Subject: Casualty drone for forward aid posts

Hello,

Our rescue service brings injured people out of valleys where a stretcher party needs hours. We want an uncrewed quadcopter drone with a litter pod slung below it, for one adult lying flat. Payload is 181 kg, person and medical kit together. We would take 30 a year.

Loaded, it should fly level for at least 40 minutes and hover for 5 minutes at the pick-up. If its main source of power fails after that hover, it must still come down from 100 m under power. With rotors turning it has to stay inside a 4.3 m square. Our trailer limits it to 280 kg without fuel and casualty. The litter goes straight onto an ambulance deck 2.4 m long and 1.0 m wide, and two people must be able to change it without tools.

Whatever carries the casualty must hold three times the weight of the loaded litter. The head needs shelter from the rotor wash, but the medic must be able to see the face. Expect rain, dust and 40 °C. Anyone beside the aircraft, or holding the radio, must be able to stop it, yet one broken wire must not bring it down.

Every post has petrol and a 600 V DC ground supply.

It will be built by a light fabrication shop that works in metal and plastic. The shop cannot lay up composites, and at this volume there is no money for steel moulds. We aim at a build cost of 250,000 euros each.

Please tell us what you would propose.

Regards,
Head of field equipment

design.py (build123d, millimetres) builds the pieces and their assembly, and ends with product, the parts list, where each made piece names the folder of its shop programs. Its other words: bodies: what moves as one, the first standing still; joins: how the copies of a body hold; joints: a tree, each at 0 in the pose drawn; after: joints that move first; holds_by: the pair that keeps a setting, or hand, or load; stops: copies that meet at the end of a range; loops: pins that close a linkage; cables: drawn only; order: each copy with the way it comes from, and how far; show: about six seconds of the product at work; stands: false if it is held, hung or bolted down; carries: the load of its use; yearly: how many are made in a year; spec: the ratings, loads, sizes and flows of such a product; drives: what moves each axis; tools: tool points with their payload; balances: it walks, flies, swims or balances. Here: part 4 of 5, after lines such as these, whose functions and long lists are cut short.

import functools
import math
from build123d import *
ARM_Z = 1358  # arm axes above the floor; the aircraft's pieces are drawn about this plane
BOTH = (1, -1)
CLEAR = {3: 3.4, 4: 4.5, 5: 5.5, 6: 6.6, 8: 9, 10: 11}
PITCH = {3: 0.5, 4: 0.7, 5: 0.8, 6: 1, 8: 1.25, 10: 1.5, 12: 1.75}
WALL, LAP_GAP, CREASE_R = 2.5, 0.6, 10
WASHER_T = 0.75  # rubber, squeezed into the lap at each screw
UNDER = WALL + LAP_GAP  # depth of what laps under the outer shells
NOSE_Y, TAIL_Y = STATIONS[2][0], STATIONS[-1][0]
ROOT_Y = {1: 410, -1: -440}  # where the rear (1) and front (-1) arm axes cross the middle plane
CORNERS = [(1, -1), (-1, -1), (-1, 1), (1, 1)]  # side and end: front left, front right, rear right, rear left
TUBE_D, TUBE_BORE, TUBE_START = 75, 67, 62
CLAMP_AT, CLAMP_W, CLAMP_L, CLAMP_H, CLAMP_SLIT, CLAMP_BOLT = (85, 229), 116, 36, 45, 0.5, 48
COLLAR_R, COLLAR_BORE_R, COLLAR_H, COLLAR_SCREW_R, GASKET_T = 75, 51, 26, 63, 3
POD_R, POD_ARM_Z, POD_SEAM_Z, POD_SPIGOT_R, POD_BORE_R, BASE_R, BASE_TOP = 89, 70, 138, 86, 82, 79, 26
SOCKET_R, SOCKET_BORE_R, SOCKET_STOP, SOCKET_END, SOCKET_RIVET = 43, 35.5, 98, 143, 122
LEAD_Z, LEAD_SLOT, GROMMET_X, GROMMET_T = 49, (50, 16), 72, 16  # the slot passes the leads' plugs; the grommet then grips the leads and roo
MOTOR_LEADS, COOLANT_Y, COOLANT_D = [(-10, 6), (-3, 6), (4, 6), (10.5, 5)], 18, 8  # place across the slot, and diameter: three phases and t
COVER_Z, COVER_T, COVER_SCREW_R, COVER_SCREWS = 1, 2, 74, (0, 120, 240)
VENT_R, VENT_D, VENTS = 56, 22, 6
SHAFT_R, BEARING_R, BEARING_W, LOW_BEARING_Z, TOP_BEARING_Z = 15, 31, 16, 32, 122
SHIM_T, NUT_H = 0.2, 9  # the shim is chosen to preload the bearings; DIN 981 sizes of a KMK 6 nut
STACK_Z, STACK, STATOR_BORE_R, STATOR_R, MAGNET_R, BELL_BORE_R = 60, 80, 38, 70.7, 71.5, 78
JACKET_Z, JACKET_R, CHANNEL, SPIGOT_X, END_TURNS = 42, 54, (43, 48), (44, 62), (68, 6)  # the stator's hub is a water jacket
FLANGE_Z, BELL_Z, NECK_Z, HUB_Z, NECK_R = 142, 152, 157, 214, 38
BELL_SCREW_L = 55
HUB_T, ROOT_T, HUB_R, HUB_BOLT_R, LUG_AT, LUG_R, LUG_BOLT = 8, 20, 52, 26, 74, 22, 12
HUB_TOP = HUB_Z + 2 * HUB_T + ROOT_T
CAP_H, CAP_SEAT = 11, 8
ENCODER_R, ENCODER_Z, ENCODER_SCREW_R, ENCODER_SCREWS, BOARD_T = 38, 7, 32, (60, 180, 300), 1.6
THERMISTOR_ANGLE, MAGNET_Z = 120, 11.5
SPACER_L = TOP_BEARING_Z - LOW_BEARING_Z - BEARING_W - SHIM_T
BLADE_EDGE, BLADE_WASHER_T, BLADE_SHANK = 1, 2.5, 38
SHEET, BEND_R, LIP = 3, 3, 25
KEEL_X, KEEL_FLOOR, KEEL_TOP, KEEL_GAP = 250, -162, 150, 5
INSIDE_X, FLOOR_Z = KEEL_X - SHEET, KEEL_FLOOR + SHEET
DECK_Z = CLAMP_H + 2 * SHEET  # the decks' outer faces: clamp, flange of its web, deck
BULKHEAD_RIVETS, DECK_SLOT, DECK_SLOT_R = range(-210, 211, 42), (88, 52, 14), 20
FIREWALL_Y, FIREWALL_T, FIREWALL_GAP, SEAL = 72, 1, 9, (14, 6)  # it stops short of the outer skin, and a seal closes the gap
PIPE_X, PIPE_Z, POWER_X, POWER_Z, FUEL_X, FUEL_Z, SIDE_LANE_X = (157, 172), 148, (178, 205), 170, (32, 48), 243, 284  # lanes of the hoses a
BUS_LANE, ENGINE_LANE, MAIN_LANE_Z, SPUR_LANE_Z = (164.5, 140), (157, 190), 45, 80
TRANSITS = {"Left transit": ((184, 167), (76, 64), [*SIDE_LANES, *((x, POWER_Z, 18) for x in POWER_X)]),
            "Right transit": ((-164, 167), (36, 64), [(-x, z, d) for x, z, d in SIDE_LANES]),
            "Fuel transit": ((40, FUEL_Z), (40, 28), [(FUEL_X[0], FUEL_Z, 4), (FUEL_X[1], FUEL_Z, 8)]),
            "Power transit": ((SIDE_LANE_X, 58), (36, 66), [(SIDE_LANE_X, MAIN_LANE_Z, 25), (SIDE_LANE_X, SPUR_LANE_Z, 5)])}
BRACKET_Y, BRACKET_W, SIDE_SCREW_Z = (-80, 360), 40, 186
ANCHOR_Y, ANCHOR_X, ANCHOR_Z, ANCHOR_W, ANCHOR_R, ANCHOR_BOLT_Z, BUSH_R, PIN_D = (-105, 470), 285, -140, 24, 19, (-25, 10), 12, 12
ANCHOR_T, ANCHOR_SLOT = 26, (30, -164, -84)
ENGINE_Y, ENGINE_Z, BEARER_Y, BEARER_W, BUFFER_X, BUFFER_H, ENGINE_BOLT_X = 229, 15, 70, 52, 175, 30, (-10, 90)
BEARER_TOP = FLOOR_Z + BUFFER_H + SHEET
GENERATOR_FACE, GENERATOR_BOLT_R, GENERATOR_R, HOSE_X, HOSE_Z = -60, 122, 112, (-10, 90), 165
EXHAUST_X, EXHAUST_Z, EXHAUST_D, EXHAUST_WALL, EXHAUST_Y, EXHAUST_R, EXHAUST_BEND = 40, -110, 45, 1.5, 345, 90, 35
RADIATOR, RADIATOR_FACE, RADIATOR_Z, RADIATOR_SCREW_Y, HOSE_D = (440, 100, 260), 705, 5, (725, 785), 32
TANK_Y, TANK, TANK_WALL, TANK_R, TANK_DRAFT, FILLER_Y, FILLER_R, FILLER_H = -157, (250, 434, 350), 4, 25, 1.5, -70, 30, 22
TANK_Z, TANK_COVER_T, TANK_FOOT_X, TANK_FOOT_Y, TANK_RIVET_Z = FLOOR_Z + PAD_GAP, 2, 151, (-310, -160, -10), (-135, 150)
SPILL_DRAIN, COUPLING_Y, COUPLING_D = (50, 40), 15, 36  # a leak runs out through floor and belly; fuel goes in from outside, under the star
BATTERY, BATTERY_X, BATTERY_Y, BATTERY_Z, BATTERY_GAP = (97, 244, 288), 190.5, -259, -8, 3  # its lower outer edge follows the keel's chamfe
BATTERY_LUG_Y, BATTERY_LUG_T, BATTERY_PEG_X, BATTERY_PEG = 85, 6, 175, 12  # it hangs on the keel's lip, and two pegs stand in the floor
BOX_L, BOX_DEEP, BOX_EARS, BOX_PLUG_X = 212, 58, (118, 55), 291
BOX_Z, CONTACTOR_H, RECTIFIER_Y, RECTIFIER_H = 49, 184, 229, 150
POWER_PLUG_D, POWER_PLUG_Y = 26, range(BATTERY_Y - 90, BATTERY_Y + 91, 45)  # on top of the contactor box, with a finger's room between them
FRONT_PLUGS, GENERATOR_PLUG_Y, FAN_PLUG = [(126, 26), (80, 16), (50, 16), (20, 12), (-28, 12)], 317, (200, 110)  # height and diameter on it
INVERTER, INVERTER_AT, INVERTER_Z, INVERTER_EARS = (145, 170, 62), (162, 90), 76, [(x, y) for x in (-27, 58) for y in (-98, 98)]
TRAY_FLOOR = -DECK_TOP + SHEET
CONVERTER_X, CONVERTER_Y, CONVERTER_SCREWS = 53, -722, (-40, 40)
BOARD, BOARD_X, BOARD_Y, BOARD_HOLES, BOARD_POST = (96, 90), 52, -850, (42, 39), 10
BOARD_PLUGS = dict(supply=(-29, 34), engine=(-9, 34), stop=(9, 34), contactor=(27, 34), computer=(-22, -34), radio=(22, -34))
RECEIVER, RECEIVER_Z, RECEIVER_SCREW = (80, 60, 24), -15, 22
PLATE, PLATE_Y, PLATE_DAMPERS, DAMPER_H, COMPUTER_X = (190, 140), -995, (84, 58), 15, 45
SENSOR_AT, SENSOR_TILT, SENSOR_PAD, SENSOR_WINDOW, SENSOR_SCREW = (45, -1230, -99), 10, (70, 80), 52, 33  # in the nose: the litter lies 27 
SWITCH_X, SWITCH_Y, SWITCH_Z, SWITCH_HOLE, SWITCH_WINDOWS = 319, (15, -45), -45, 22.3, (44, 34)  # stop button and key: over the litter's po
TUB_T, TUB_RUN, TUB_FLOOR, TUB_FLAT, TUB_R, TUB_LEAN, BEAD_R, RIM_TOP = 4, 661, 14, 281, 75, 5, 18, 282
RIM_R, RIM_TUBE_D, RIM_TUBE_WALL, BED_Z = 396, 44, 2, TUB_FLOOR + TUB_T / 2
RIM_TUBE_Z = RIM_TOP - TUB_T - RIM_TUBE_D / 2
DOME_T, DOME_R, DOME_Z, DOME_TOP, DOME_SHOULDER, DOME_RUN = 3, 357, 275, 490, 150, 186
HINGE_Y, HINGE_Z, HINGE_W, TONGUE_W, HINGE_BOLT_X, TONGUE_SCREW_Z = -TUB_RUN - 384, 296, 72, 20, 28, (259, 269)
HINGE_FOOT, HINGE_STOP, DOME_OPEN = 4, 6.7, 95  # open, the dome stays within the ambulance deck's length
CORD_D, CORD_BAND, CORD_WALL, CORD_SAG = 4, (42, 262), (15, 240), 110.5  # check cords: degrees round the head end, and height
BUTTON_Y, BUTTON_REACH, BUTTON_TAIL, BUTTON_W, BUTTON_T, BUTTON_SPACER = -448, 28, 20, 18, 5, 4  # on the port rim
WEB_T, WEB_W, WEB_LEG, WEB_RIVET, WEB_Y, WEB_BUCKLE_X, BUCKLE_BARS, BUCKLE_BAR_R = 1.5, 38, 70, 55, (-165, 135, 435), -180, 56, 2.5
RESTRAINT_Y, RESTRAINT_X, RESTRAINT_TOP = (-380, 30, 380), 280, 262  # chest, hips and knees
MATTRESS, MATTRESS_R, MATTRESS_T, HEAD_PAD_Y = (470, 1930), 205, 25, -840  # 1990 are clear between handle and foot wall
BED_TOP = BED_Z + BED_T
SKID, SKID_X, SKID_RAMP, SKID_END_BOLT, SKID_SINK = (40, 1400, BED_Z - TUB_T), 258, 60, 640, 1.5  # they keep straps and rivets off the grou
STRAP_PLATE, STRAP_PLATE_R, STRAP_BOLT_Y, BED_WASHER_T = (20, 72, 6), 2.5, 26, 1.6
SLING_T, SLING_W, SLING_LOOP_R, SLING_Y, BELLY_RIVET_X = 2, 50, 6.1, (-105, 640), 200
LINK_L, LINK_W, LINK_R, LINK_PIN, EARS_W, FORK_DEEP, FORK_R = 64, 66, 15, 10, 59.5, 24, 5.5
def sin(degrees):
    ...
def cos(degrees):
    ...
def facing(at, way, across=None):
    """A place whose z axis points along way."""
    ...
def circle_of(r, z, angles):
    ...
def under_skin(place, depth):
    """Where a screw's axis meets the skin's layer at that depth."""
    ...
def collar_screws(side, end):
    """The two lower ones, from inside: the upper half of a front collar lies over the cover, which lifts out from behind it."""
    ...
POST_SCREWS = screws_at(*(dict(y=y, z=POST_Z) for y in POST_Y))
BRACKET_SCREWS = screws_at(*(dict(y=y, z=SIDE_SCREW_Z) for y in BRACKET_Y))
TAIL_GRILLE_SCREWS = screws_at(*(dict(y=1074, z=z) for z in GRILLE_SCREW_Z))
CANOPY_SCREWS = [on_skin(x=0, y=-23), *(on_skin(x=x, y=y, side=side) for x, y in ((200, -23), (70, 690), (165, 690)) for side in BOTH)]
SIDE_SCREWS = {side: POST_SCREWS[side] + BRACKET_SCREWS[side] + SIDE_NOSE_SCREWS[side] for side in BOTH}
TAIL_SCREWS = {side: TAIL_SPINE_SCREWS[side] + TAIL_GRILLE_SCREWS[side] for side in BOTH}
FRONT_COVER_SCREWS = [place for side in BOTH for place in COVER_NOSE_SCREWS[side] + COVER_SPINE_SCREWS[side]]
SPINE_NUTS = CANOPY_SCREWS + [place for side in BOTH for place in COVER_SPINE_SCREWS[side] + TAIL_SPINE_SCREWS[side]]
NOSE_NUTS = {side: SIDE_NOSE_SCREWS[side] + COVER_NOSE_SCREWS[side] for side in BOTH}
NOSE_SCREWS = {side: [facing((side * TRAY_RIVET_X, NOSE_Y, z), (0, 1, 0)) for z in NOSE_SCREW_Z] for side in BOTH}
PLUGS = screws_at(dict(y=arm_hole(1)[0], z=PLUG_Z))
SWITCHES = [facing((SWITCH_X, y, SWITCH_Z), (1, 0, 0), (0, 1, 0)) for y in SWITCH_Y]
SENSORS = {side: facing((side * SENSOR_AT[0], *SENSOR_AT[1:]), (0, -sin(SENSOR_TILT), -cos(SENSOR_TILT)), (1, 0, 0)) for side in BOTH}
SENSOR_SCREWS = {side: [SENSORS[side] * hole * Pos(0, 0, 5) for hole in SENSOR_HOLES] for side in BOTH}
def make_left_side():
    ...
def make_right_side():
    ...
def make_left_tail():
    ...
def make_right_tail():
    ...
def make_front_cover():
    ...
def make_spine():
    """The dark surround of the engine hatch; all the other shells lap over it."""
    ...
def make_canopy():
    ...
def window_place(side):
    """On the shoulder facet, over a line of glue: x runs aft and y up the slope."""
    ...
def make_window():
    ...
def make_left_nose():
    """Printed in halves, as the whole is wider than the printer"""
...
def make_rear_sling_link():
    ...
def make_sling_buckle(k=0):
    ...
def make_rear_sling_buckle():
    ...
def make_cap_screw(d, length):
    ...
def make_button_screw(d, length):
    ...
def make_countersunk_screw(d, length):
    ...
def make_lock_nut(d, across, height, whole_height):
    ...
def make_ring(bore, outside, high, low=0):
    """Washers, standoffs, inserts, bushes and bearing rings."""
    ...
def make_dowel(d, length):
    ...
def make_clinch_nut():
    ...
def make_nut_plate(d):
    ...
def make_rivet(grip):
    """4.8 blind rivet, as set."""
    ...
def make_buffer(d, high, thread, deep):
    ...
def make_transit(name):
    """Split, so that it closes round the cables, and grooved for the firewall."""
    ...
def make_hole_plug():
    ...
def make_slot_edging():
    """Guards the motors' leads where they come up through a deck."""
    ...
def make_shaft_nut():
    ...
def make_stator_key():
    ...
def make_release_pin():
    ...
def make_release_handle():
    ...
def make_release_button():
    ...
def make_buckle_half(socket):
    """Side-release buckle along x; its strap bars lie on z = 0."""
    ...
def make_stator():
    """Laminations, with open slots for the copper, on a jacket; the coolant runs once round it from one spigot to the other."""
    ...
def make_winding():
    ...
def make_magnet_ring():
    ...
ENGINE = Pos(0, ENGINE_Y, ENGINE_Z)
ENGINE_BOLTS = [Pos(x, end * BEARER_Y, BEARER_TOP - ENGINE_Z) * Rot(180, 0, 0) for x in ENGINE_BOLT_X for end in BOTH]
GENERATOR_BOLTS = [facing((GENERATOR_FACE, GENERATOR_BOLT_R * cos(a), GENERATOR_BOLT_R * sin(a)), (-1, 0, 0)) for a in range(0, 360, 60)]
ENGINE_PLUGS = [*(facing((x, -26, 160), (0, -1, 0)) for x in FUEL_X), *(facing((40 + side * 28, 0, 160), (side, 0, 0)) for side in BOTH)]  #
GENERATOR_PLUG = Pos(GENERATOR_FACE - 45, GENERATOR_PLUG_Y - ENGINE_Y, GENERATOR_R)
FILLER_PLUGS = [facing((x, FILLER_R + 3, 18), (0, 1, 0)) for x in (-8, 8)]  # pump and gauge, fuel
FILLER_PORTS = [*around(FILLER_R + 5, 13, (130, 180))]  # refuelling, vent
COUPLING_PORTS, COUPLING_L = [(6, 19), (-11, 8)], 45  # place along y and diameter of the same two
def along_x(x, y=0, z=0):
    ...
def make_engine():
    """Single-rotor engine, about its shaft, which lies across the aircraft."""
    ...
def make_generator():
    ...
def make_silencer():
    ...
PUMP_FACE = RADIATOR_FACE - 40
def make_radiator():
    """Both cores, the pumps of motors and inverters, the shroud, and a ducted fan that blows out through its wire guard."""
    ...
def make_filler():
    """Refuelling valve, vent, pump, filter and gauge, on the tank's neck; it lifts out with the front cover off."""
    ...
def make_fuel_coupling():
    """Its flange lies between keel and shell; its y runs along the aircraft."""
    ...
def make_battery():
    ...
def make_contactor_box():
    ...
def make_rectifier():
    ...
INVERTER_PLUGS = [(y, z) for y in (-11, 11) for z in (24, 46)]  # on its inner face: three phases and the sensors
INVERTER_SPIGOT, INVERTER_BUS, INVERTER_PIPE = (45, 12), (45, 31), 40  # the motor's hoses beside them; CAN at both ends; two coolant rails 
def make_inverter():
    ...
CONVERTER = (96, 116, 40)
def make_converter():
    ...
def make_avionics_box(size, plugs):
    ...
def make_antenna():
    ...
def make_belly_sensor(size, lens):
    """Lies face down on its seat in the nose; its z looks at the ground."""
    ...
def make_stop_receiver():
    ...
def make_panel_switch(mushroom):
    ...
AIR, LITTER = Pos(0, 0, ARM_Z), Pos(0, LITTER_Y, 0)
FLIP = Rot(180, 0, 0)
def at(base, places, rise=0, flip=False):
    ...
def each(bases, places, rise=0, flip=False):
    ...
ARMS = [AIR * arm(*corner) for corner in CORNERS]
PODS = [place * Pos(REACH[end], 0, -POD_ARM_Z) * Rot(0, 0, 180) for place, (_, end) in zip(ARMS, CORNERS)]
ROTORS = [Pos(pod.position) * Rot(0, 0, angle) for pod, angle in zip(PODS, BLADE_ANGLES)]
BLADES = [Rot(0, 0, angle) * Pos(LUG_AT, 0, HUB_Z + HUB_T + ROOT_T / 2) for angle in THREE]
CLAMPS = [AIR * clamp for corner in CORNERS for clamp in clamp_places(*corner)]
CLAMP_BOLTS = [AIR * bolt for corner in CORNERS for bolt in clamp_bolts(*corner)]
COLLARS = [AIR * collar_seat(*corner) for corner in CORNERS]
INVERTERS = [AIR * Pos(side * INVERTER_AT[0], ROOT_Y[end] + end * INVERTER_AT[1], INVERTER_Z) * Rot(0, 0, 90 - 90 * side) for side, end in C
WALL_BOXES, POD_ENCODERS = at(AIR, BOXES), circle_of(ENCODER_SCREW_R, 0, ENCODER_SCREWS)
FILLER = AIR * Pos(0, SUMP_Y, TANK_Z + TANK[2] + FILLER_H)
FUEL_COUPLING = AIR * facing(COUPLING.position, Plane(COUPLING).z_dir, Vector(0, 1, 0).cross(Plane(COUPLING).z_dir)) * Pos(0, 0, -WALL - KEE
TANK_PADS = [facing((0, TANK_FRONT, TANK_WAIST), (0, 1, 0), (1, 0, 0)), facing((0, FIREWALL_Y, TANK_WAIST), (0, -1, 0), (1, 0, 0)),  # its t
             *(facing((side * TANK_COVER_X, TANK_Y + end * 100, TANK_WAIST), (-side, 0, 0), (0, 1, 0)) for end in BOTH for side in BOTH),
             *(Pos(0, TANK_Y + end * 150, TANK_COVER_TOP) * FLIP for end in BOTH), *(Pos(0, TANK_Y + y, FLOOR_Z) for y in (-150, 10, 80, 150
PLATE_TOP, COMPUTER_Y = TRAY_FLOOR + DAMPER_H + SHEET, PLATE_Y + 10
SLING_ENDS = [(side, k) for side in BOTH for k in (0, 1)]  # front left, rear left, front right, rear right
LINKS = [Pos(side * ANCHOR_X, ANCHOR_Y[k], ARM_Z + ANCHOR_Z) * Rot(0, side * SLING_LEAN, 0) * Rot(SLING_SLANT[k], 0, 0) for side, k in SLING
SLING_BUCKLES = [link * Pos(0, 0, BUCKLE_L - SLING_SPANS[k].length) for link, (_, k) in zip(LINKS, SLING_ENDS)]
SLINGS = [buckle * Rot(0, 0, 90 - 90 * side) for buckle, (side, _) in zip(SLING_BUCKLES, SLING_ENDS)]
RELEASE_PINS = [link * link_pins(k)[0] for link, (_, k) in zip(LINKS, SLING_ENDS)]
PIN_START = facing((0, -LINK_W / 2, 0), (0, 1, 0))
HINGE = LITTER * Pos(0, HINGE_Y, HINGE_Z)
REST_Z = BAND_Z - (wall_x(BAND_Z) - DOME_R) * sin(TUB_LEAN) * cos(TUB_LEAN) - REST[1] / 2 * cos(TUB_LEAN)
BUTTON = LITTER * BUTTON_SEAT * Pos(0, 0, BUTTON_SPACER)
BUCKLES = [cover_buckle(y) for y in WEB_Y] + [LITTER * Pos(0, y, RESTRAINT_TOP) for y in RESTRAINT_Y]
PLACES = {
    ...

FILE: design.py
    "Panel rivet": at(AIR, PANEL_RIVETS),
    "Keel nut": each(WALL_BOXES, BOX_HOLES, -SHEET, True) + at(AIR, TANK_FEET, -SHEET, True) + each(at(AIR, BATTERIES), BATTERY_LUGS, -SHEET, True),
    "Deck nut": each(at(AIR, DECKS[1::2]), INVERTER_HOLES, -SHEET, True),
    "Skin post": at(AIR, POST_SCREWS[1] + POST_SCREWS[-1], -WALL - KEEL_GAP - SHEET),
    "Clamp half": CLAMPS + [clamp * FLIP for clamp in CLAMPS],
    "Clamp web": each(ARMS, [Pos(sum(CLAMP_AT) / 2, 0, 0) * turn for turn in (Pos(), FLIP)]),
    "Slot edging": at(AIR, [deck * Pos(0, DECK_SLOT[2], DECK_Z) for deck in DECKS[1::2]]),
    "Clamp washer": CLAMP_BOLTS,
    "Clamp bolt": at(Pos(), CLAMP_BOLTS, 2),
    "Clamp nut plate": at(Pos(), CLAMP_BOLTS, -2 * DECK_Z, True),
    "Cross bolt": at(Pos(), CLAMPS[::2], DECK_Z),
    "Cross nut plate": at(Pos(), CLAMPS[::2], -DECK_Z, True),
    "Sling anchor": at(AIR, ANCHORS),
    "Anchor bush": each(at(AIR, ANCHORS), [facing((ANCHOR_X, 0, ANCHOR_Z), (0, 1, 0))]),
    "Anchor doubler": each(at(AIR, ANCHORS), [facing((INSIDE_X, 0, sum(ANCHOR_BOLT_Z) / 2), (-1, 0, 0), (0, 1, 0))]),
    "Anchor bolt": each(at(AIR, ANCHORS), ANCHOR_BOLTS),
    "Anchor nut plate": each(at(AIR, ANCHORS), ANCHOR_BOLTS, -ANCHOR_T - 2 * SHEET, True),
    "Skin bracket": [AIR * Pos(0, y, 0) * Rot(0, 0, 90 - 90 * side) for side in BOTH for y in BRACKET_Y],
    "Bracket nut": at(AIR, BRACKET_SCREWS[1] + BRACKET_SCREWS[-1], -BRACKET_DEPTH - SHEET, True),
    "Grille nut": at(AIR, TAIL_GRILLE_SCREWS[1] + TAIL_GRILLE_SCREWS[-1], -UNDER - SHEET, True),
    "Engine mount": at(AIR, BUFFERS),
    "Engine mount screw": at(AIR, BUFFERS, -SHEET, True) + at(AIR, BUFFERS, BUFFER_H + SHEET),
    "Engine bearer": [AIR * Pos(0, ENGINE_Y + end * BEARER_Y, BEARER_TOP) for end in BOTH],
    "Engine bolt": at(AIR * ENGINE, ENGINE_BOLTS, SHEET),

    "Generator bolt": at(AIR * ENGINE, GENERATOR_BOLTS, 8),
    "Exhaust bolt": at(AIR * EXHAUST_PORT, EXHAUST_BOLTS),
    "Tail screw": at(AIR, SILENCER_SCREWS + RADIATOR_SCREWS),
    "Fan screw": at(AIR, FAN_SCREWS),
    "Switch nut": at(AIR, SWITCHES, -SHEET, True),
    "Tank pad": at(AIR, TANK_PADS),
    "Tank rivet": at(AIR, TANK_RIVETS),
    "Tank cover screw": at(AIR, TANK_FEET, TANK_COVER_T),
    "Fuel coupling": [FUEL_COUPLING],
    "Coupling nut": [FUEL_COUPLING * Pos(0, 0, -SHEET) * FLIP],
    "Battery": at(AIR, BATTERIES),
    "Battery screw": each(at(AIR, BATTERIES), BATTERY_LUGS, BATTERY_LUG_T),
    "Box screw": each(WALL_BOXES, BOX_HOLES, 4),
    "Inverter screw": each(at(AIR, DECKS[1::2]), INVERTER_HOLES, 4),
    "Converter": [AIR * on_tray(side * CONVERTER_X, CONVERTER_Y) for side in BOTH],
    "Avionics screw": at(AIR, CONVERTER_SCREW_PLACES + RECEIVER_SCREWS),
    "Sensor screw": at(AIR, SENSOR_SCREWS[1] + SENSOR_SCREWS[-1]),
    "Stop board": [AIR * on_tray(side * BOARD_X, BOARD_Y) * Pos(0, 0, BOARD_POST - SHEET) for side in BOTH],
    "Board post": at(AIR, BOARD_POSTS, -SHEET),
    "Board screw": at(AIR, BOARD_POSTS, BOARD_POST - SHEET + BOARD_T),
    "Damper": at(AIR, DAMPERS),
    "Damper screw": at(AIR, DAMPERS, -SHEET, True) + at(AIR, DAMPERS, DAMPER_H + SHEET),
    "Flight computer": [AIR * Pos(side * COMPUTER_X, COMPUTER_Y, PLATE_TOP) for side in BOTH],
    "Nose insert": at(AIR, NOSE_SCREWS[1] + NOSE_SCREWS[-1]),
    "Nose screw": at(AIR, NOSE_SCREWS[1] + NOSE_SCREWS[-1], SHEET),
    "Nose nut plate": at(AIR, NOSE_NUTS[1] + NOSE_NUTS[-1], -UNDER - WALL - 0.15, True),
    "Spine nut plate": [AIR * under_skin(nut, UNDER + WALL) * Pos(0, 0, -0.1) * FLIP for nut in SPINE_NUTS],
    "Spine washer": [AIR * under_skin(screw, UNDER) for screw in SPINE_NUTS + BRACKET_SCREWS[1] + BRACKET_SCREWS[-1]],
    "Nose washer": [AIR * under_skin(screw, UNDER) for screw in NOSE_NUTS[1] + NOSE_NUTS[-1]],
    "Grille washer": at(AIR, TAIL_GRILLE_SCREWS[1] + TAIL_GRILLE_SCREWS[-1], -UNDER),
    "Side screw": at(AIR, SIDE_SCREWS[1] + SIDE_SCREWS[-1] + TAIL_SCREWS[1] + TAIL_SCREWS[-1]),
    "Cover screw": at(AIR, FRONT_COVER_SCREWS + CANOPY_SCREWS),
    "Window": [AIR * window_place(side) for side in BOTH],
    "Seam tab": at(AIR, tab_places(1) + tab_places(-1)),
    "Hole plug": at(AIR, PLUGS[1] + PLUGS[-1]),
    "Collar gasket": COLLARS,
    "Collar": at(Pos(), COLLARS, GASKET_T),
    "Collar screw": [AIR * screw for corner in CORNERS for screw in collar_screws(*corner)],
    "Arm socket": each(PODS, [facing((0, 0, POD_ARM_Z), (1, 0, 0), (0, 1, 0))]),
    "Socket rivet": each(PODS, SOCKET_RIVET_PLACES),
    "Lead grommet": each(PODS, [facing((GROMMET_X, 0, LEAD_Z), (1, 0, 0), (0, 1, 0))]),
    "Stator key": each(PODS, [KEY_PLACE]),
    "Base screw": each(PODS, BASE_SCREW_PLACES),
    "Cone screw": each(PODS, CONE_SCREW_PLACES),
    "Pod cover": at(Pos(), PODS, COVER_Z),
    "Pod cover screw": each(PODS, COVER_SCREW_PLACES),
    "Encoder post": each(PODS, POD_ENCODERS, COVER_Z),
    "Encoder board": at(Pos(), PODS, ENCODER_Z),
    "Encoder screw": each(PODS, POD_ENCODERS, ENCODER_Z + BOARD_T),
    "Thrust bearing": at(Pos(), ROTORS, LOW_BEARING_Z),
    "Top bearing": at(Pos(), ROTORS, TOP_BEARING_Z),
    "Hub plate": each(ROTORS, [Pos(0, 0, HUB_Z), Pos(0, 0, HUB_TOP - HUB_T)]),
    "Hub screw": each(ROTORS, circle_of(HUB_BOLT_R, HUB_TOP, SIX)),
    "Bell screw": each(ROTORS, BELL_SCREWS),
    "Blade washer": each(ROTORS, [blade * turn for blade in BLADES for turn in (Pos(), FLIP)], ROOT_T / 2 + HUB_T),
    "Blade bolt": each(ROTORS, BLADES, ROOT_T / 2 + HUB_T + BLADE_WASHER_T),
    "Blade nut": each(ROTORS, BLADES, -ROOT_T / 2 - HUB_T - BLADE_WASHER_T, True),
    "Cap screw": at(Pos(), ROTORS, HUB_TOP + CAP_SEAT),
    "Rim tube": [LITTER, LITTER * Rot(0, 0, 180)],
    "Dome rest": [LITTER * facing((side * wall_x(REST_Z), DOME_RUN / 2 - TUB_RUN, REST_Z), (-side * cos(TUB_LEAN), 0, sin(TUB_LEAN)), (0, 1, 0)) for side in BOTH],
    "Skid": [LITTER * Pos(side * SKID_X, 0, 0) for side in BOTH],
    "Skid bolt": each([LITTER * Pos(side * SKID_X, 0, 0) for side in BOTH], SKID_HOLES),
    "Bed washer": at(LITTER, BED_BOLTS),
    "Strap plate": at(LITTER, STRAP_PLATES),
    "Skid nut": [LITTER * bolt * Pos(0, 0, BED_WASHER_T + STRAP_PLATE[2] * (abs(bolt.position.Y) < SKID_END_BOLT)) for bolt in BED_BOLTS],
    "Strap rivet": at(LITTER, WEB_RIVETS),
    "Belly rivet": at(LITTER, BELLY_RIVETS),
    "Hinge bolt": at(LITTER, HINGE_BOLTS),
    "Hinge nut": at(LITTER, HINGE_BOLTS, RIM_TUBE_Z - RIM_TUBE_D / 2 - RIM_TOP - HINGE_FOOT, True),
    "Tongue screw": at(LITTER, TONGUE_SCREWS),
    "Restraint": [LITTER * Pos(0, y, 0) * Rot(0, 0, 90 - 90 * side) for side in BOTH for y in RESTRAINT_Y],
    "Buckle pin": [buckle * pin * PIN_START for buckle, (_, k) in zip(SLING_BUCKLES, SLING_ENDS) for pin in buckle_pins(k)],
    "Link pin": each(LINKS, [link_pins(0)[1] * PIN_START]),
    "Release pin": each(RELEASE_PINS, [facing((0, -EARS_W / 2, 0), (0, -1, 0))]),
}
COMPUTER, COMPUTER_PLUGS = (46, 90, 26), dict(bus=(-10, 34), supply=(10, 34), sensor=(10, 12), radio=(-10, -12), link=(10, -12))
RADIO, RADIO_Y, ANTENNA_Y = (34, 60, 18), PLATE_Y + 30, PLATE_Y - 45


def put(part, places):
    return [place * part for place in (PLACES[places] if isinstance(places, str) else places)]


if __name__ == "__main__":
    bearing_inner, bearing_outer = make_ring(2 * SHAFT_R, 40, BEARING_W), make_ring(40.1, 2 * BEARING_R, BEARING_W)
    lap_washer = make_ring(CLEAR[5], 14, WASHER_T)
    assembly = Compound(children=[
        AIR * make_keel(),  # Keel-1
        *put(make_deck(), "Deck"),  # Deck
        *put(make_deck_web(), "Deck web"),  # Deck web
        *put(make_bulkhead(), "Bulkhead"),  # Bulkhead
        *put(make_firewall(), "Firewall"),  # Firewall
        AIR * make_left_firewall(),  # Left firewall-1
        AIR * make_right_firewall(),  # Right firewall-1
        AIR * make_firewall_seal(),  # Firewall seal-1
        AIR * make_transit("Left transit"),  # Left transit-1
        AIR * make_transit("Right transit"),  # Right transit-1
        AIR * make_transit("Fuel transit"),  # Fuel transit-1
        AIR * make_transit("Power transit"),  # Power transit-1
        AIR * make_heat_shield(),  # Heat shield-1
        AIR * make_switch_panel(),  # Switch panel-1
        AIR * make_nose_tray(),  # Nose tray-1
        AIR * make_tail_tray(),  # Tail tray-1
        AIR * make_tail_grille(),  # Tail grille-1
        *put(make_rivet(2 * SHEET), "Frame rivet"),  # Frame rivet
        *put(make_rivet(2 * SHEET), "Tray rivet"),  # Tray rivet
        *put(make_rivet(SHEET + FIREWALL_T), "Firewall rivet"),  # Firewall rivet
        *put(make_rivet(SHEET + 2 * FIREWALL_T), "Side firewall rivet"),  # Side firewall rivet
        *put(make_rivet(SHEET + FIREWALL_T), "Shield rivet"),  # Shield rivet
        *put(make_rivet(2 * SHEET), "Panel rivet"),  # Panel rivet
        *put(make_clinch_nut(), "Keel nut"),  # Keel nut
        *put(make_clinch_nut(), "Deck nut"),  # Deck nut
        *put(make_ring(5, 7.1, 8), "Skin post"),  # Skin post
        *put(make_clamp_half(), "Clamp half"),  # Clamp half
        *put(make_clamp_web(), "Clamp web"),  # Clamp web
        *put(make_slot_edging(), "Slot edging"),  # Slot edging
        *put(make_ring(10.5, 20, 2), "Clamp washer"),  # Clamp washer
        *put(make_cap_screw(10, 120), "Clamp bolt"),  # Clamp bolt
        *put(make_nut_plate(10), "Clamp nut plate"),  # Clamp nut plate
        *put(make_cap_screw(8, 120), "Cross bolt"),  # Cross bolt
        *put(make_nut_plate(8), "Cross nut plate"),  # Cross nut plate
        *put(make_sling_anchor(), "Sling anchor"),  # Sling anchor
        *put(make_ring(PIN_D + 0.1, 2 * BUSH_R, 14, -14), "Anchor bush"),  # Anchor bush
        *put(make_anchor_doubler(), "Anchor doubler"),  # Anchor doubler
        *put(make_nut_plate(10), "Anchor nut plate"),  # Anchor nut plate
        *put(make_cap_screw(10, 45), "Anchor bolt"),  # Anchor bolt
        *put(make_skin_bracket(), "Skin bracket"),  # Skin bracket
        *put(make_clinch_nut(), "Bracket nut"),  # Bracket nut
        *put(make_clinch_nut(), "Grille nut"),  # Grille nut
        *put(make_buffer(40, BUFFER_H, 8, 10), "Engine mount"),  # Engine mount
        *put(make_button_screw(8, 12), "Engine mount screw"),  # Engine mount screw
        *put(make_engine_bearer(), "Engine bearer"),  # Engine bearer
        AIR * ENGINE * make_engine(),  # Engine-1
        *put(make_cap_screw(8, 20), "Engine bolt"),  # Engine bolt
        AIR * ENGINE * make_generator(),  # Generator-1
        *put(make_cap_screw(8, 20), "Generator bolt"),  # Generator bolt
        AIR * Pos(EXHAUST_X, EXHAUST_Y, EXHAUST_Z) * make_exhaust_pipe(),  # Exhaust pipe-1
        AIR * Pos(EXHAUST_X, EXHAUST_Y, EXHAUST_Z) * make_exhaust_wrap(),  # Exhaust wrap-1
        AIR * EXHAUST_PORT * make_exhaust_flange(),  # Exhaust flange-1
        *put(make_cap_screw(6, 20), "Exhaust bolt"),  # Exhaust bolt
        AIR * make_silencer(),  # Silencer-1
        AIR * make_radiator(),  # Radiator-1
        *put(make_button_screw(6, 16), "Tail screw"),  # Tail screw
        *put(make_button_screw(6, 16), "Fan screw"),  # Fan screw
        AIR * SWITCHES[0] * make_panel_switch(True),  # Stop button-1
        AIR * SWITCHES[1] * make_panel_switch(False),  # Arming switch-1
        *put(make_ring(22, 29, 6), "Switch nut"),  # Switch nut
        AIR * Pos(0, TANK_Y, TANK_Z) * make_fuel_tank(),  # Fuel tank-1
        FILLER * make_filler(),  # Filler-1
        *put(make_fuel_coupling(), "Fuel coupling"),  # Fuel coupling
        *put(make_ring(COUPLING_D, COUPLING_D + 10, 6), "Coupling nut"),  # Coupling nut
        *put(make_tank_pad(), "Tank pad"),  # Tank pad
        AIR * make_tank_cover(),  # Tank cover-1
        AIR * make_tank_end(),  # Tank end-1
        *put(make_rivet(2 * TANK_COVER_T), "Tank rivet"),  # Tank rivet
        *put(make_button_screw(5, 10), "Tank cover screw"),  # Tank cover screw
        *put(make_battery(), "Battery"),  # Battery
        *put(make_button_screw(5, 12), "Battery screw"),  # Battery screw
        WALL_BOXES[0] * make_contactor_box(),  # Contactor box-1
        WALL_BOXES[1] * make_rectifier(),  # Rectifier-1
        *put(make_button_screw(5, 10), "Box screw"),  # Box screw
        *put(make_inverter(), INVERTERS),  # Inverter
        *put(make_button_screw(5, 10), "Inverter screw"),  # Inverter screw
        *put(make_converter(), "Converter"),  # Converter
        AIR * SENSORS[1] * make_belly_sensor((70, 80, 24), 50),  # Radar altimeter-1
        AIR * SENSORS[-1] * make_belly_sensor((60, 80, 30), 20),  # Camera-1
        *put(make_button_screw(4, 12), "Sensor screw"),  # Sensor screw
        AIR * RECEIVER_PLACE * make_stop_receiver(),  # Stop receiver-1
        *put(make_button_screw(4, 12), "Avionics screw"),  # Avionics screw
        *put(make_ring(3, 4.2, BOARD_POST), "Board post"),  # Board post
        *put(make_stop_board(), "Stop board"),  # Stop board
        *put(make_cap_screw(3, 8), "Board screw"),  # Board screw
        *put(make_buffer(15, DAMPER_H, 4, 6), "Damper"),  # Damper
        AIR * Pos(0, PLATE_Y, PLATE_TOP - SHEET) * make_avionics_plate(),  # Avionics plate-1
        *put(make_button_screw(4, 8), "Damper screw"),  # Damper screw
        *put(make_avionics_box(COMPUTER, COMPUTER_PLUGS.values()), "Flight computer"),  # Flight computer
        AIR * Pos(0, RADIO_Y, PLATE_TOP) * make_avionics_box(RADIO, [(0, 12)]),  # Data link-1
        AIR * Pos(0, ANTENNA_Y, PLATE_TOP) * make_antenna(),  # Satellite antenna-1
        AIR * make_left_nose(),  # Left nose-1
        AIR * make_right_nose(),  # Right nose-1
        AIR * make_nose_tip(),  # Nose tip-1
        *put(make_ring(5, 6, 0, -8), "Nose insert"),  # Nose insert
        *put(make_button_screw(5, 12), "Nose screw"),  # Nose screw
        *put(make_nut_plate(5), "Nose nut plate"),  # Nose nut plate
        AIR * make_spine(),  # Spine-1
        *put(make_nut_plate(5), "Spine nut plate"),  # Spine nut plate
        *put(lap_washer, "Spine washer"),  # Spine washer
        *put(lap_washer, "Nose washer"),  # Nose washer
        *put(lap_washer, "Grille washer"),  # Grille washer
        AIR * make_left_side(),  # Left side-1
        AIR * make_right_side(),  # Right side-1
        AIR * make_left_tail(),  # Left tail-1
        AIR * make_right_tail(),  # Right tail-1
        *put(make_seam_tab(), "Seam tab"),  # Seam tab
        *put(make_hole_plug(), "Hole plug"),  # Hole plug
        *put(make_button_screw(5, 12), "Side screw"),  # Side screw
        AIR * make_front_cover(),  # Front cover-1
        AIR * make_canopy(),  # Canopy-1
        *put(make_window(), "Window"),  # Window
        *put(make_button_screw(5, 12), "Cover screw"),  # Cover screw
        *put(make_collar_gasket(), "Collar gasket"),  # Collar gasket
        *put(make_collar(), "Collar"),  # Collar
        *put(make_button_screw(5, 16), "Collar screw"),  # Collar screw
        *put(make_arm_tube(-1), ARMS[:2]),  # Front arm tube
        *put(make_arm_tube(1), ARMS[2:]),  # Rear arm tube
        *put(make_root_plug(), ARMS),  # Root plug
        *put(make_pod_housing(), PODS),  # Pod housing
        *put(make_arm_socket(), "Arm socket"),  # Arm socket
        *put(make_rivet(SOCKET_R - TUBE_BORE / 2 + 0.2), "Socket rivet"),  # Socket rivet
        *put(make_stator_carrier(), PODS),  # Stator carrier
        *put(make_stator_key(), "Stator key"),  # Stator key
        *put(make_lead_grommet(), "Lead grommet"),  # Lead grommet
        *put(make_countersunk_screw(5, 16), "Base screw"),  # Base screw
        *put(make_stator(), PODS),  # Stator
        *put(make_winding(), PODS),  # Winding
        *put(bearing_outer, "Thrust bearing"),  # Thrust bearing outer
        *put(bearing_inner, "Thrust bearing"),  # Thrust bearing inner
        *put(bearing_outer, "Top bearing"),  # Top bearing outer
        *put(bearing_inner, "Top bearing"),  # Top bearing inner
        *put(make_pod_cone(), PODS),  # Pod cone
        *put(make_countersunk_screw(3, 6), "Cone screw"),  # Cone screw
        *put(make_pod_cover(), "Pod cover"),  # Pod cover
        *put(make_button_screw(4, 10), "Pod cover screw"),  # Pod cover screw
        *put(make_ring(3, 4.2, ENCODER_Z - COVER_Z), "Encoder post"),  # Encoder post
        *put(make_encoder_board(), "Encoder board"),  # Encoder board
        *put(make_cap_screw(3, 6), "Encoder screw"),  # Encoder screw
        *put(make_rotor_shaft(), ROTORS),  # Rotor shaft
        *put(make_ring(2 * SHAFT_R + 0.1, 37, SHIM_T), at(Pos(), ROTORS, LOW_BEARING_Z + BEARING_W)),  # Bearing shim
        *put(make_bearing_spacer(), at(Pos(), ROTORS, TOP_BEARING_Z - SPACER_L)),  # Bearing spacer
        *put(make_shaft_nut(), at(Pos(), ROTORS, LOW_BEARING_Z - NUT_H)),  # Shaft nut
        *put(make_magnet_holder(), ROTORS),  # Magnet holder
        *put(make_ring(0, 6, 3), at(Pos(), ROTORS, MAGNET_Z)),  # Encoder magnet
        *put(make_bell(), ROTORS),  # Bell
        *put(make_magnet_ring(), ROTORS),  # Magnet ring
        *put(make_hub_neck(), ROTORS),  # Hub neck
        *put(make_cap_screw(6, BELL_SCREW_L), "Bell screw"),  # Bell screw
        *put(make_hub_plate(), "Hub plate"),  # Hub plate
        *put(make_hub_spacer(), at(Pos(), ROTORS, HUB_Z + HUB_T)),  # Hub spacer
        *put(make_cap_screw(8, 110), "Hub screw"),  # Hub screw
        *put(make_clockwise_blade(), each(ROTORS[0::2], BLADES)),  # Clockwise blade
        *put(make_anticlockwise_blade(), each(ROTORS[1::2], BLADES)),  # Anticlockwise blade
        *put(make_ring(13, 24, BLADE_WASHER_T), "Blade washer"),  # Blade washer
        *put(make_cap_screw(LUG_BOLT, 60), "Blade bolt"),  # Blade bolt
        *put(make_lock_nut(LUG_BOLT, 18, 10.8, 14.4), "Blade nut"),  # Blade nut
        *put(make_hub_cap(), at(Pos(), ROTORS, HUB_TOP)),  # Hub cap
        *put(make_button_screw(8, 20), "Cap screw"),  # Cap screw
        LITTER * make_tub(),  # Tub-1
        *put(make_rim_tube(), "Rim tube"),  # Rim tube
        LITTER * make_handle_cup(),  # Handle cup-1
        *put(make_dome_rest(), "Dome rest"),  # Dome rest
        LITTER * make_hoop(),  # Hoop-1
        LITTER * make_bed_board(),  # Bed board-1
        *put(make_skid(), "Skid"),  # Skid
        *put(make_countersunk_screw(6, 40), "Skid bolt"),  # Skid bolt
        *put(make_ring(6.4, 12, BED_WASHER_T), "Bed washer"),  # Bed washer
        HINGE * make_hinge_fork(),  # Hinge fork-1
        *put(make_button_screw(5, 60), "Hinge bolt"),  # Hinge bolt
        *put(make_lock_nut(5, 8, 4.7, 6.2), "Hinge nut"),  # Hinge nut
        HINGE * along_x(-TONGUE_W) * make_dowel(6, 2 * TONGUE_W),  # Hinge pin-1
        HINGE * make_hinge_tongue(),  # Hinge tongue-1
        *put(make_button_screw(4, 10), "Tongue screw"),  # Tongue screw
        LITTER * make_dome_band(),  # Dome band-1
        LITTER * make_dome(),  # Dome-1
        LITTER * BUTTON_SEAT * make_ring(6.4, 12, BUTTON_SPACER),  # Button spacer-1
        BUTTON * make_ring(6.4, 12, 0.5),  # Button washer-1
        BUTTON * Pos(0, 0, 0.5) * make_turn_button(),  # Turn button-1
        BUTTON * Pos(0, 0, 0.5 + BUTTON_T) * make_button_screw(6, 70),  # Button screw-1
        LITTER * BUTTON_SEAT * Pos(0, 0, -TUB_T - RIM_TUBE_D) * FLIP * make_lock_nut(6, 10, 5.2, 7),  # Button nut-1
        LITTER * Pos(0, 0, BED_TOP) * make_mattress(),  # Mattress-1
        LITTER * Pos(0, HEAD_PAD_Y, BED_TOP + MATTRESS_T) * make_head_pad(),  # Head pad-1
        *put(make_restraint(), "Restraint"),  # Restraint
        *put(make_strap_plate(), "Strap plate"),  # Strap plate
        *put(make_lock_nut(6, 10, 5.2, 7), "Skid nut"),  # Skid nut
        LITTER * make_thermal_cover(),  # Thermal cover-1
        LITTER * make_cover_collar(),  # Cover collar-1
        *put(make_long_cover_strap(), [LITTER * Pos(0, y, 0) for y in WEB_Y]),  # Long cover strap
        *put(make_short_cover_strap(), [LITTER * Pos(0, y, 0) * Rot(0, 0, 180) for y in WEB_Y]),  # Short cover strap
        *put(make_buckle_half(True), BUCKLES),  # Buckle socket
        *put(make_buckle_half(False), BUCKLES),  # Buckle plug
        *put(make_rivet(WEB_T + TUB_T), "Strap rivet"),  # Strap rivet
        *put(make_belly_strap(), [Pos(0, y, 0) for y in SLING_Y]),  # Belly strap
        *put(make_rivet(SLING_T + TUB_T), "Belly rivet"),  # Belly rivet
        *put(make_sling_buckle(), SLING_BUCKLES[0::2]),  # Sling buckle
        *put(make_rear_sling_buckle(), SLING_BUCKLES[1::2]),  # Rear sling buckle
        *put(make_dowel(LINK_PIN, LINK_W), "Buckle pin"),  # Buckle pin
        *put(make_front_sling(), SLINGS[0::2]),  # Front sling
        *put(make_rear_sling(), SLINGS[1::2]),  # Rear sling
        *put(make_sling_link(), LINKS[0::2]),  # Sling link
        *put(make_rear_sling_link(), LINKS[1::2]),  # Rear sling link
        *put(make_dowel(LINK_PIN, LINK_W), "Link pin"),  # Link pin
        *put(make_release_pin(), "Release pin"),  # Release pin
        *put(make_release_handle(), "Release pin"),  # Release handle
        *put(make_release_button(), "Release pin"),  # Release button
    ])


# ---------------------------------------------------------------- Cables and hoses, about the plane of the arms
def lead(d, colour, *points):
    """A cable through corner points, bent to a little over three diameters at each."""
    points = [Vector(point) for point in points]
    ways = [(b - a).normalized() for a, b in zip(points, points[1:])]
    through = [(points[0], ways[0])]
    for corner, before, after in zip(points[1:], ways, ways[1:]):
        back = 3.2 * d * math.tan(math.radians(before.get_angle(after) / 2)) if before.get_angle(after) > 10 else d
        through += [(corner - before * back, before), (corner + after * back, after)]
    through.append((points[-1], ways[-1]))
    return {"d": d, "finish": f"{colour} rubber", "through": [["frame", xyz(point + Vector(0, 0, ARM_Z)), xyz(way)] for point, way in through]}


def xyz(vector):
    return [round(value, 3) for value in vector]


def spot(place, *point):
    return (AIR.inverse() * place * Pos(*point)).position

def motor_leads(k):
    """Three phases, the encoder's lead and two hoses: from the inverter down through the deck, past the cross bolt, along the arm and through the grommet. And the thermistor's lead."""
    (side, end), leads, face, low = CORNERS[k], [], -INVERTER[0] / 2 - 10, LEAD_Z - POD_ARM_Z
    hand = side * end
    for across, (slot, d) in zip(ROOT_LEADS, MOTOR_LEADS):
        y, z = INVERTER_PLUGS[sorted(ROOT_LEADS).index(hand * across)]
        run = [spot(INVERTERS[k], face, hand * y, z), spot(INVERTERS[k], face - 22 - y / 2, hand * y, z), spot(ARMS[k], 24, across, INVERTER_Z + z),
               spot(ARMS[k], 24, across, -10), spot(ARMS[k], 130, across, -10), spot(ARMS[k], 400, -slot, low)]
        if len(leads) < 3:
            leads.append(lead(d, "orange", *run, spot(PODS[k], END_TURNS[0] - 2, slot, LEAD_Z)))
        else:
            leads.append(lead(d, "grey", *run, *(spot(PODS[k], *p) for p in ((62, slot, LEAD_Z), (VENT_R, 6, 33), (VENT_R, 6, 11), (ENCODER_R - 2, 4, 11)))))
    for way in BOTH:
        across, y = hand * way * ROOT_HOSE, hand * way * INVERTER_SPIGOT[0]
        leads.append(lead(COOLANT_D, "blue", *(spot(INVERTERS[k], face - out, y, INVERTER_SPIGOT[1]) for out in (0, 25 + 3 * way)),
                          *(spot(ARMS[k], *p) for p in ((34, across, INVERTER_Z + INVERTER_SPIGOT[1]), (34, across, 10), (450, across, 10), (700, hand * way * COOLANT_Y, low))),
                          spot(PODS[k], SPIGOT_X[1], -hand * way * COOLANT_Y, LEAD_Z)))
    thermistor = ((VENT_R + 4, 0, STACK_Z - END_TURNS[1]), (VENT_R + 4, 0, 11), (ENCODER_R - 2, 0, 11))
    return [*leads, lead(2, "white", *(spot(PODS[k] * Rot(0, 0, THERMISTOR_ANGLE), *p) for p in thermistor))]


def power(k, *points):
    """From the k-th plug on top of the contactor box, level but for the points that give a height; the last point is the middle of a plug."""
    *route, plug = [Vector(*point, POWER_Z) if len(point) == 2 else Vector(point) for point in ((BOX_PLUG_X - POWER_PLUG_D / 2, POWER_PLUG_Y[k]), *points)]
    return lead(18, "orange", *route, plug + (route[-1] - plug).normalized() * POWER_PLUG_D / 2)


def box_front(k, out):
    """Straight ahead from the k-th plug on the contactor box's front face."""
    return [(SIDE_LANE_X, BATTERY_Y - BOX_L / 2 - 10 - gap, FRONT_PLUGS[k][0]) for gap in (0, out)]


def between_boxes(z):
    return (SIDE_LANE_X, BATTERY_Y + BOX_L / 2 + 10, z), (SIDE_LANE_X, RECTIFIER_Y - BOX_L / 2 - 10, z)


def to_bus(k, way):
    """Level into the CAN socket on an inverter's front (-1) or rear (1) face."""
    return [spot(INVERTERS[k], -INVERTER_BUS[0], way * CORNERS[k][0] * (INVERTER[1] / 2 + 10 + gap), INVERTER_BUS[1]) for gap in (17, 0)]


def to_converter(side, y, z):
    return (side * CONVERTER_X, CONVERTER_Y + y, z), (side * CONVERTER_X, CONVERTER_Y + y, TRAY_FLOOR + CONVERTER[2] + 10)


def from_board(side, plug, z):
    x, y = side * BOARD_X + BOARD_PLUGS[plug][0], BOARD_Y + BOARD_PLUGS[plug][1]
    return (x, y, TRAY_FLOOR + BOARD_POST - SHEET + BOARD_T + 6), (x, y, z)


def to_computer(side, plug, z):
    x, y = side * (COMPUTER_X + COMPUTER_PLUGS[plug][0]), COMPUTER_Y + COMPUTER_PLUGS[plug][1]
    return (x, y, z), (x, y, PLATE_TOP + COMPUTER[2] + 5)


def to_plug(place, high, out):
    return spot(place, 0, 0, high + out), spot(place, 0, 0, high)


def fuel_line(k, d):
    """From the tank's unit through the firewall to the engine."""
    return lead(d, "black", *to_plug(FILLER * FILLER_PLUGS[k], 12, 25)[::-1], (FUEL_X[k], -60, FUEL_Z), (FUEL_X[k], FIREWALL_Y + 22, FUEL_Z), *to_plug(AIR * ENGINE * ENGINE_PLUGS[k], 16, 35))


def from_coupling(k, out):
    return to_plug(FUEL_COUPLING * facing((0, COUPLING_PORTS[k][0], -COUPLING_L), (0, 0, -1)), 12, out)[::-1]


def stop_loop(side, x, over, under):
    """One channel: from its board round the nose tray and under the arm to the key, and on to the button."""
    (button, key), r, start = SWITCH_Y, 10.5, from_board(side, "stop", over)
    way = [(x - 90, start[1][1], over), (x - 90, start[1][1], under), (260, -690, under), (260, -560, under), (x, -420, -74), (x, key, -74), (x, key, SWITCH_Z - r)]
    return [lead(5, "yellow", *start, *way), lead(5, "yellow", (x, key + r, SWITCH_Z), (x, button - r, SWITCH_Z))]


ROOT_LEADS, ROOT_HOSE = (20, 11, -11, -20), 13  # across an arm's root
FRONT_INVERTER, REAR_INVERTER = (ROOT_Y[end] + end * INVERTER_AT[1] for end in (-1, 1))
CROSSING_Y, FIRST_PLUG = (-428, -402, 370), Vector(POWER_X[1], FRONT_INVERTER, POWER_Z) + Vector(1, 1, 0).normalized() * POWER_PLUG_D / 2
POWER_CABLES = [
    power(0, (245, POWER_PLUG_Y[0]), (185, CROSSING_Y[0]), (-POWER_X[1], CROSSING_Y[0]), (-POWER_X[1], FRONT_INVERTER)),
    power(1, (236, POWER_PLUG_Y[1]), (170, CROSSING_Y[1]), (-POWER_X[1], CROSSING_Y[1]), (-POWER_X[1], BATTERY_Y)),
    power(2, (POWER_X[1], BATTERY_Y)),
    power(3, (POWER_X[0], POWER_PLUG_Y[3]), (POWER_X[0], 200), (POWER_X[0], 295, 200), (POWER_X[0], CROSSING_Y[2], 200), (-POWER_X[1], CROSSING_Y[2], 200), (-POWER_X[1], 465), (-POWER_X[1], REAR_INVERTER)),
    power(4, (POWER_X[1], POWER_PLUG_Y[4]), (POWER_X[1], REAR_INVERTER)),
    lead(18, "orange", *box_front(0, 40), FIRST_PLUG + Vector(36, 36, 0), FIRST_PLUG),
    lead(25, "orange", *between_boxes(MAIN_LANE_Z)),
    lead(25, "orange", spot(AIR * ENGINE * GENERATOR_PLUG, 0, 0, 14), (GENERATOR_PLUG.position.X, GENERATOR_PLUG_Y, 246), (BOX_PLUG_X, GENERATOR_PLUG_Y, 246),
         (BOX_PLUG_X, GENERATOR_PLUG_Y, BOX_Z + RECTIFIER_H / 2 + 14)),
    lead(8, "orange", *((SIDE_LANE_X, RECTIFIER_Y + BOX_L / 2 + gap, MAIN_LANE_Z) for gap in (10, 40)), (272, 470, FAN_PLUG[1]), (262, 600, FAN_PLUG[1]),
         *((FAN_PLUG[0], RADIATOR_FACE - gap, FAN_PLUG[1]) for gap in (50, 10))),
    *(lead(7, "orange", *box_front(k, 35), (266, -560, z), (260, CONVERTER_Y + 40, z), *to_converter(side, 40, z)) for k, side, z in ((1, -1, 104), (2, 1, 90))),
]
CONTROL_CABLES = [
    *(lead(5, "red", *from_board(side, "supply", 0), *to_converter(side, -40, 0)) for side in BOTH),
    *(lead(5, "red", *from_board(side, "computer", 0), *to_computer(side, "supply", 0)) for side in BOTH),
    *(lead(5, "black", *from_board(side, "contactor", z), (255, -700, z), (266, -560, z), *box_front(k, 55)[::-1]) for k, side, z in ((3, 1, 76), (4, -1, 64))),
    *stop_loop(1, 292, 92, -52), *stop_loop(-1, 302, 102, -62),
    *(lead(4, "yellow", *from_board(side, "radio", z), *to_plug(AIR * RECEIVER_PLACE * facing((-side * RECEIVER_SCREW, RECEIVER[1] / 2, RECEIVER[2] / 2), (0, 1, 0)), 6, z - 21))
      for side, z in ((1, 56), (-1, 44))),
    *(lead(5, "black", *from_board(side, "engine", 65), (side * 100, -690, 150), *((side * ENGINE_LANE[0], y, ENGINE_LANE[1]) for y in (-520, 150)),
           *to_plug(AIR * ENGINE * ENGINE_PLUGS[k], 16, ENGINE_LANE[0] - 44 - 40 * side)) for k, side in ((2, 1), (3, -1))),
    fuel_line(0, 4),
]
DATA_CABLES = [
    *(lead(5, "violet", *to_computer(side, "bus", 70)[::-1], (side * 110, -830, 120), (side * 125, -690, 125), *to_bus(k, -1)) for k, side in enumerate(BOTH)),
    *(lead(5, "violet", *to_bus(front, 1)[::-1], *((side * BUS_LANE[0], y, BUS_LANE[1]) for y in (-398, 368)), *to_bus(rear, -1)) for front, rear, side in ((0, 3, 1), (1, 2, -1))),
    lead(5, "violet", *to_bus(3, 1)[::-1], *to_bus(2, 1)),
    lead(5, "violet", *between_boxes(SPUR_LANE_Z)),
    *(lead(4, "grey", *(spot(AIR * SENSORS[side], 0, y, z) for y in (-46, -66)), (side * SENSOR_AT[0], NOSE_Y, 10), *to_computer(side, "sensor", 20)) for side, z in ((1, -12), (-1, -15))),
    lead(3, "grey", *to_computer(1, "radio", 0)[::-1], (0, RADIO_Y + 12, 0), (0, RADIO_Y + 12, PLATE_TOP + RADIO[2] + 5)),
    lead(3, "grey", *to_computer(-1, "radio", -5)[::-1], (0, ANTENNA_Y + 43, PLATE_TOP + 40), (0, ANTENNA_Y + 25, PLATE_TOP + 40)),
    lead(3, "grey", *to_computer(1, "link", 8)[::-1], *to_computer(-1, "link", 8)),
]
HOSES = [
    fuel_line(1, 8),
    lead(COUPLING_PORTS[0][1], "black", *from_coupling(0, 25), *to_plug(FILLER * FILLER_PORTS[0], 12, 264)),
    lead(COUPLING_PORTS[1][1], "black", *from_coupling(1, 15), (-205, -40, 225), *to_plug(FILLER * FILLER_PORTS[1], 12, 130)),
    *(lead(HOSE_D, "blue", (x, ENGINE_Y + 95, HOSE_Z), (x, RADIATOR_FACE - 25, HOSE_Z)) for x in HOSE_X),
    *(lead(12, "blue", (side * x, start, PIPE_Z), (side * x, stop, PIPE_Z)) for side in BOTH for x in PIPE_X
      for start, stop in ((PUMP_FACE - 15, REAR_INVERTER + INVERTER_PIPE), (REAR_INVERTER - INVERTER_PIPE, FRONT_INVERTER + INVERTER_PIPE))),
]


def check_cord(band, wall):
    """Knotted behind both eyes. It hangs slack in the tub, and comes taut as the dome opens fully."""
    start, end = (Plane(LITTER * eye) for eye in (band, wall))
    bight = (start.origin + end.origin) / 2 + (start.z_dir + end.z_dir) * 15 - Vector(0, 0, CORD_SAG)
    through = [("dome", start.origin, start.z_dir), ("litter", bight, (end.origin - start.origin).normalized()), ("litter", end.origin, -end.z_dir)]
    return {"d": CORD_D, "finish": CLOTH, "through": [[body, xyz(point), xyz(way)] for body, point, way in through]}


# ---------------------------------------------------------------- The product
ALLOY, BAR, STRONG, STAINLESS = "aluminium 5052-H32", "aluminium 6061-T6", "aluminium 7075-T6", "stainless steel 304"
BLUE_GREY, BLACK, OLIVE, CLOTH = "#5d7386 paint", "#1c1d1f paint", "#4b5433 plastic", "#1b1b1b fabric"
MADE = [(ALLOY, "aluminium", ["Keel", "Deck", "Deck web", "Bulkhead", "Nose tray", "Tail tray", "Clamp web", "Skin bracket", "Anchor doubler", "Engine bearer", "Avionics plate", "Tank cover", "Tank end"]),
        (ALLOY, "black anodised", ["Tail grille", "Pod cover", "Hoop", "Dome band", "Turn button", "Switch panel"]),
        (STAINLESS, "stainless steel", ["Firewall", "Left firewall", "Right firewall", "Heat shield", "Exhaust pipe", "Exhaust flange"]),
        (BAR, "aluminium", ["Stator carrier", "Bearing spacer", "Magnet holder", "Rim tube", "Strap plate"]),
        (BAR, "black anodised", ["Clamp half", "Collar", "Pod housing", "Arm socket", "Pod cone", "Hub spacer", "Hub cap", "Hinge fork", "Hinge tongue"]),
        (STRONG, "black anodised", ["Sling anchor", "Sling link", "Rear sling link", "Sling buckle", "Rear sling buckle", "Bell", "Hub neck", "Hub plate"]),
        ("alloy steel 42CrMo4", "blackened steel", ["Rotor shaft"]),
        ("PC-ABS V0", BLUE_GREY, ["Left side", "Right side", "Left tail", "Right tail", "Front cover", "Canopy"]),
        ("PC-ABS V0", "black plastic", ["Spine", "Seam tab"]),
        ("ABS", OLIVE, ["Tub"]),
        ("PA12", BLUE_GREY, ["Left nose", "Right nose"]),
        ("PA12", BLACK, ["Nose tip", "Handle cup"]),
        ("PA12", "white plastic", ["Root plug"]),
        ("PC", "#15181c plastic", ["Window"]),
        ("PC", "dark grey clear", ["Dome"]),
        ("HDPE", "white plastic", ["Fuel tank"]),
        ("HDPE", "black plastic", ["Skid"]),
        ("rubber EPDM", "black rubber", ["Collar gasket", "Dome rest"]),
        ("silicone", "black rubber", ["Lead grommet"]),
        ("plywood", "plywood", ["Bed board"]),
        ("foam", "#222222 foam", ["Mattress", "Head pad"]),
        ("fabric", CLOTH, ["Thermal cover", "Cover collar", "Long cover strap", "Short cover strap", "Restraint", "Belly strap", "Front sling", "Rear sling"]),
        ("FR4", "green", ["Encoder board", "Stop board"])]
STANDARD = {"ISO4762 M10x120": ["Clamp bolt"], "ISO4762 M10x45": ["Anchor bolt"], "ISO4762 M8x120": ["Cross bolt"], "ISO4762 M8x110": ["Hub screw"],
            "ISO4762 M8x20": ["Engine bolt", "Generator bolt"], "ISO4762 M6x55": ["Bell screw"], "ISO4762 M6x20": ["Exhaust bolt"], "ISO4762 M3x8": ["Board screw"], "ISO4762 M3x6": ["Encoder screw"],
            "ISO7380 M8x12": ["Engine mount screw"], "ISO7380 M8x20": ["Cap screw"], "ISO7380 M6x16": ["Tail screw", "Fan screw"], "ISO7380 M6x70": ["Button screw"],
            "ISO7380 M5x10": ["Box screw", "Inverter screw", "Tank cover screw"], "ISO7380 M5x12": ["Nose screw", "Side screw", "Cover screw", "Battery screw"],
            "ISO7380 M5x16": ["Collar screw"], "ISO7380 M5x60": ["Hinge bolt"], "ISO7380 M4x8": ["Damper screw"], "ISO7380 M4x10": ["Pod cover screw", "Tongue screw"],
            "ISO7380 M4x12": ["Avionics screw", "Sensor screw"], "ISO10642 M6x40": ["Skid bolt"], "ISO10642 M5x16": ["Base screw"], "ISO10642 M3x6": ["Cone screw"],
            "ISO7040 M12": ["Blade nut"], "ISO7040 M6": ["Button nut", "Skid nut"], "ISO7040 M5": ["Hinge nut"],
            "ISO7089 M12": ["Blade washer"], "ISO7089 M10": ["Clamp washer"], "ISO7089 M6": ["Bed washer"], "DIN137 M6": ["Button washer"],
            "CLINCH M5": ["Keel nut", "Deck nut", "Bracket nut", "Grille nut"], "INSERT M5x8": ["Nose insert"],
            "STANDOFF M5x8": ["Skin post"], "STANDOFF M3x10": ["Board post"], "STANDOFF M3x6": ["Encoder post"]}
BLACKENED = ["Hub screw", "Blade nut", "Blade washer", "Cap screw", "Side screw", "Cover screw", "Base screw", "Cone screw", "Pod cover screw", "Hinge bolt", "Button screw"]


def threads(places, d, depth, pitch=None, male=False):
    return [{"male": male, "d": d, "pitch": pitch or PITCH[d], "from": xyz(place.position), "to": xyz((place * Pos(0, 0, -depth)).position)} for place in places]


def bought(name, material, finish, grams, tapped=None):
    return {"bought": name, "material": material, "finish": finish, "grams": grams, **({"threads": tapped} if tapped else {})}


def blind_rivet(length, grip, finish="stainless steel"):
    return {**bought(f"structural blind rivet 4.8 x {length}, locked stem, stainless, grip {grip}", "stainless steel", finish, round(1.5 + 0.14 * length, 1)), "set": True}


def knurled_pin(d, length, grams):
    return bought(f"dowel pin {d} x {length}, one end knurled, stainless", "stainless steel", "stainless steel", grams)


def nut_plate(d, grams):
    return bought(f"bonded nut plate M{d}, self-locking", "stainless steel", "stainless steel", grams, threads([FLIP], d, 1.2 * d))


MOTOR = "frameless outrunner motor 156 x 80 with water jacket, 600 V, 110 N m, 165 N m peak, 3200 rpm, with N42SH magnets, 0.2 mm laminations and thermistor"
THRUST_BEARING, TOP_BEARING = "angular contact ball bearing 7206-2RS, 30 x 62 x 16", "ball bearing 6206-2RS C4, 30 x 62 x 16"
BUCKLE, LOCK_PIN = "side-release buckle 38 mm, aluminium, black, 9 kN", "ball lock pin 12 x 60, round handle, stainless, 62 kN double shear"
UNITS = {
    **dict.fromkeys(("Frame rivet", "Tray rivet", "Panel rivet", "Side firewall rivet"), blind_rivet(10, "4 to 6")),
    **dict.fromkeys(("Firewall rivet", "Shield rivet", "Tank rivet"), blind_rivet(8, "2.5 to 4")),
    "Socket rivet": blind_rivet(14, "8 to 10", BLACK), "Strap rivet": blind_rivet(10, "4 to 6", BLACK), "Belly rivet": blind_rivet(10, "4 to 6", BLACK),
    "Hinge pin": knurled_pin(6, 2 * TONGUE_W, 9), **dict.fromkeys(("Link pin", "Buckle pin"), knurled_pin(LINK_PIN, LINK_W, 41)),
    **{f"{hand} blade": bought(f"carbon propeller blade for a 60 inch rotor, {hand.lower()}, 3200 rpm, with a bushed root 20 thick, in balanced sets of three", "carbon fibre", "#17181a plastic", 500)
       for hand in ("Clockwise", "Anticlockwise")},
    "Blade bolt": bought("close-tolerance socket bolt M12 x 60, 12.9, ground shank 38 long", "alloy steel", "blackened steel", 67, threads([Pos(0, 0, -BLADE_SHANK)], LUG_BOLT, 22, male=True)),
    "Stator key": bought("parallel key DIN 6885 A 8 x 7 x 40", "steel", "steel", 17), "Bearing shim": bought("shim ring DIN 988 30 x 37 x 0.2", "steel", "steel", 0.6),
    "Encoder magnet": bought("disc magnet 6 x 3, N35SH, magnetised across its diameter", "neodymium", "nickel", 0.6),
    "Button spacer": bought("spacer 6.4 x 12 x 4", "aluminium", "black anodised", 0.9), "Hole plug": bought("domed hole plug for a 32 mm hole", "PA6", "black plastic", 6),
    "Slot edging": bought("edge protection strip for 3 mm sheet, 245 long", "rubber EPDM", "black rubber", 6),
    "Exhaust wrap": bought("exhaust wrap, silica tape 50 x 1.7, three layers, with stainless ties", "glass fibre", "#b9b4a6 fabric", 280),
    "Clamp nut plate": nut_plate(10, 14), "Anchor nut plate": nut_plate(10, 14), "Cross nut plate": nut_plate(8, 8), "Nose nut plate": nut_plate(5, 2), "Spine nut plate": nut_plate(5, 2),
    **dict.fromkeys(("Spine washer", "Nose washer", "Grille washer"), bought("self-adhesive sealing washer 5.5 x 14 x 0.75, EPDM", "rubber EPDM", "black rubber", 0.1)),
    **{name: bought(f"split firewall grommet {wide} x {high}, fire-resistant silicone, punched for its cables", "silicone", "black rubber", round(wide * high / 130))
       for name, (_, (wide, high), _) in TRANSITS.items()},
    "Tank pad": bought("self-adhesive polyethylene foam tape 50 x 18, 150 long, squeezed to 12", "polyethylene foam", "#222222 foam", 9),
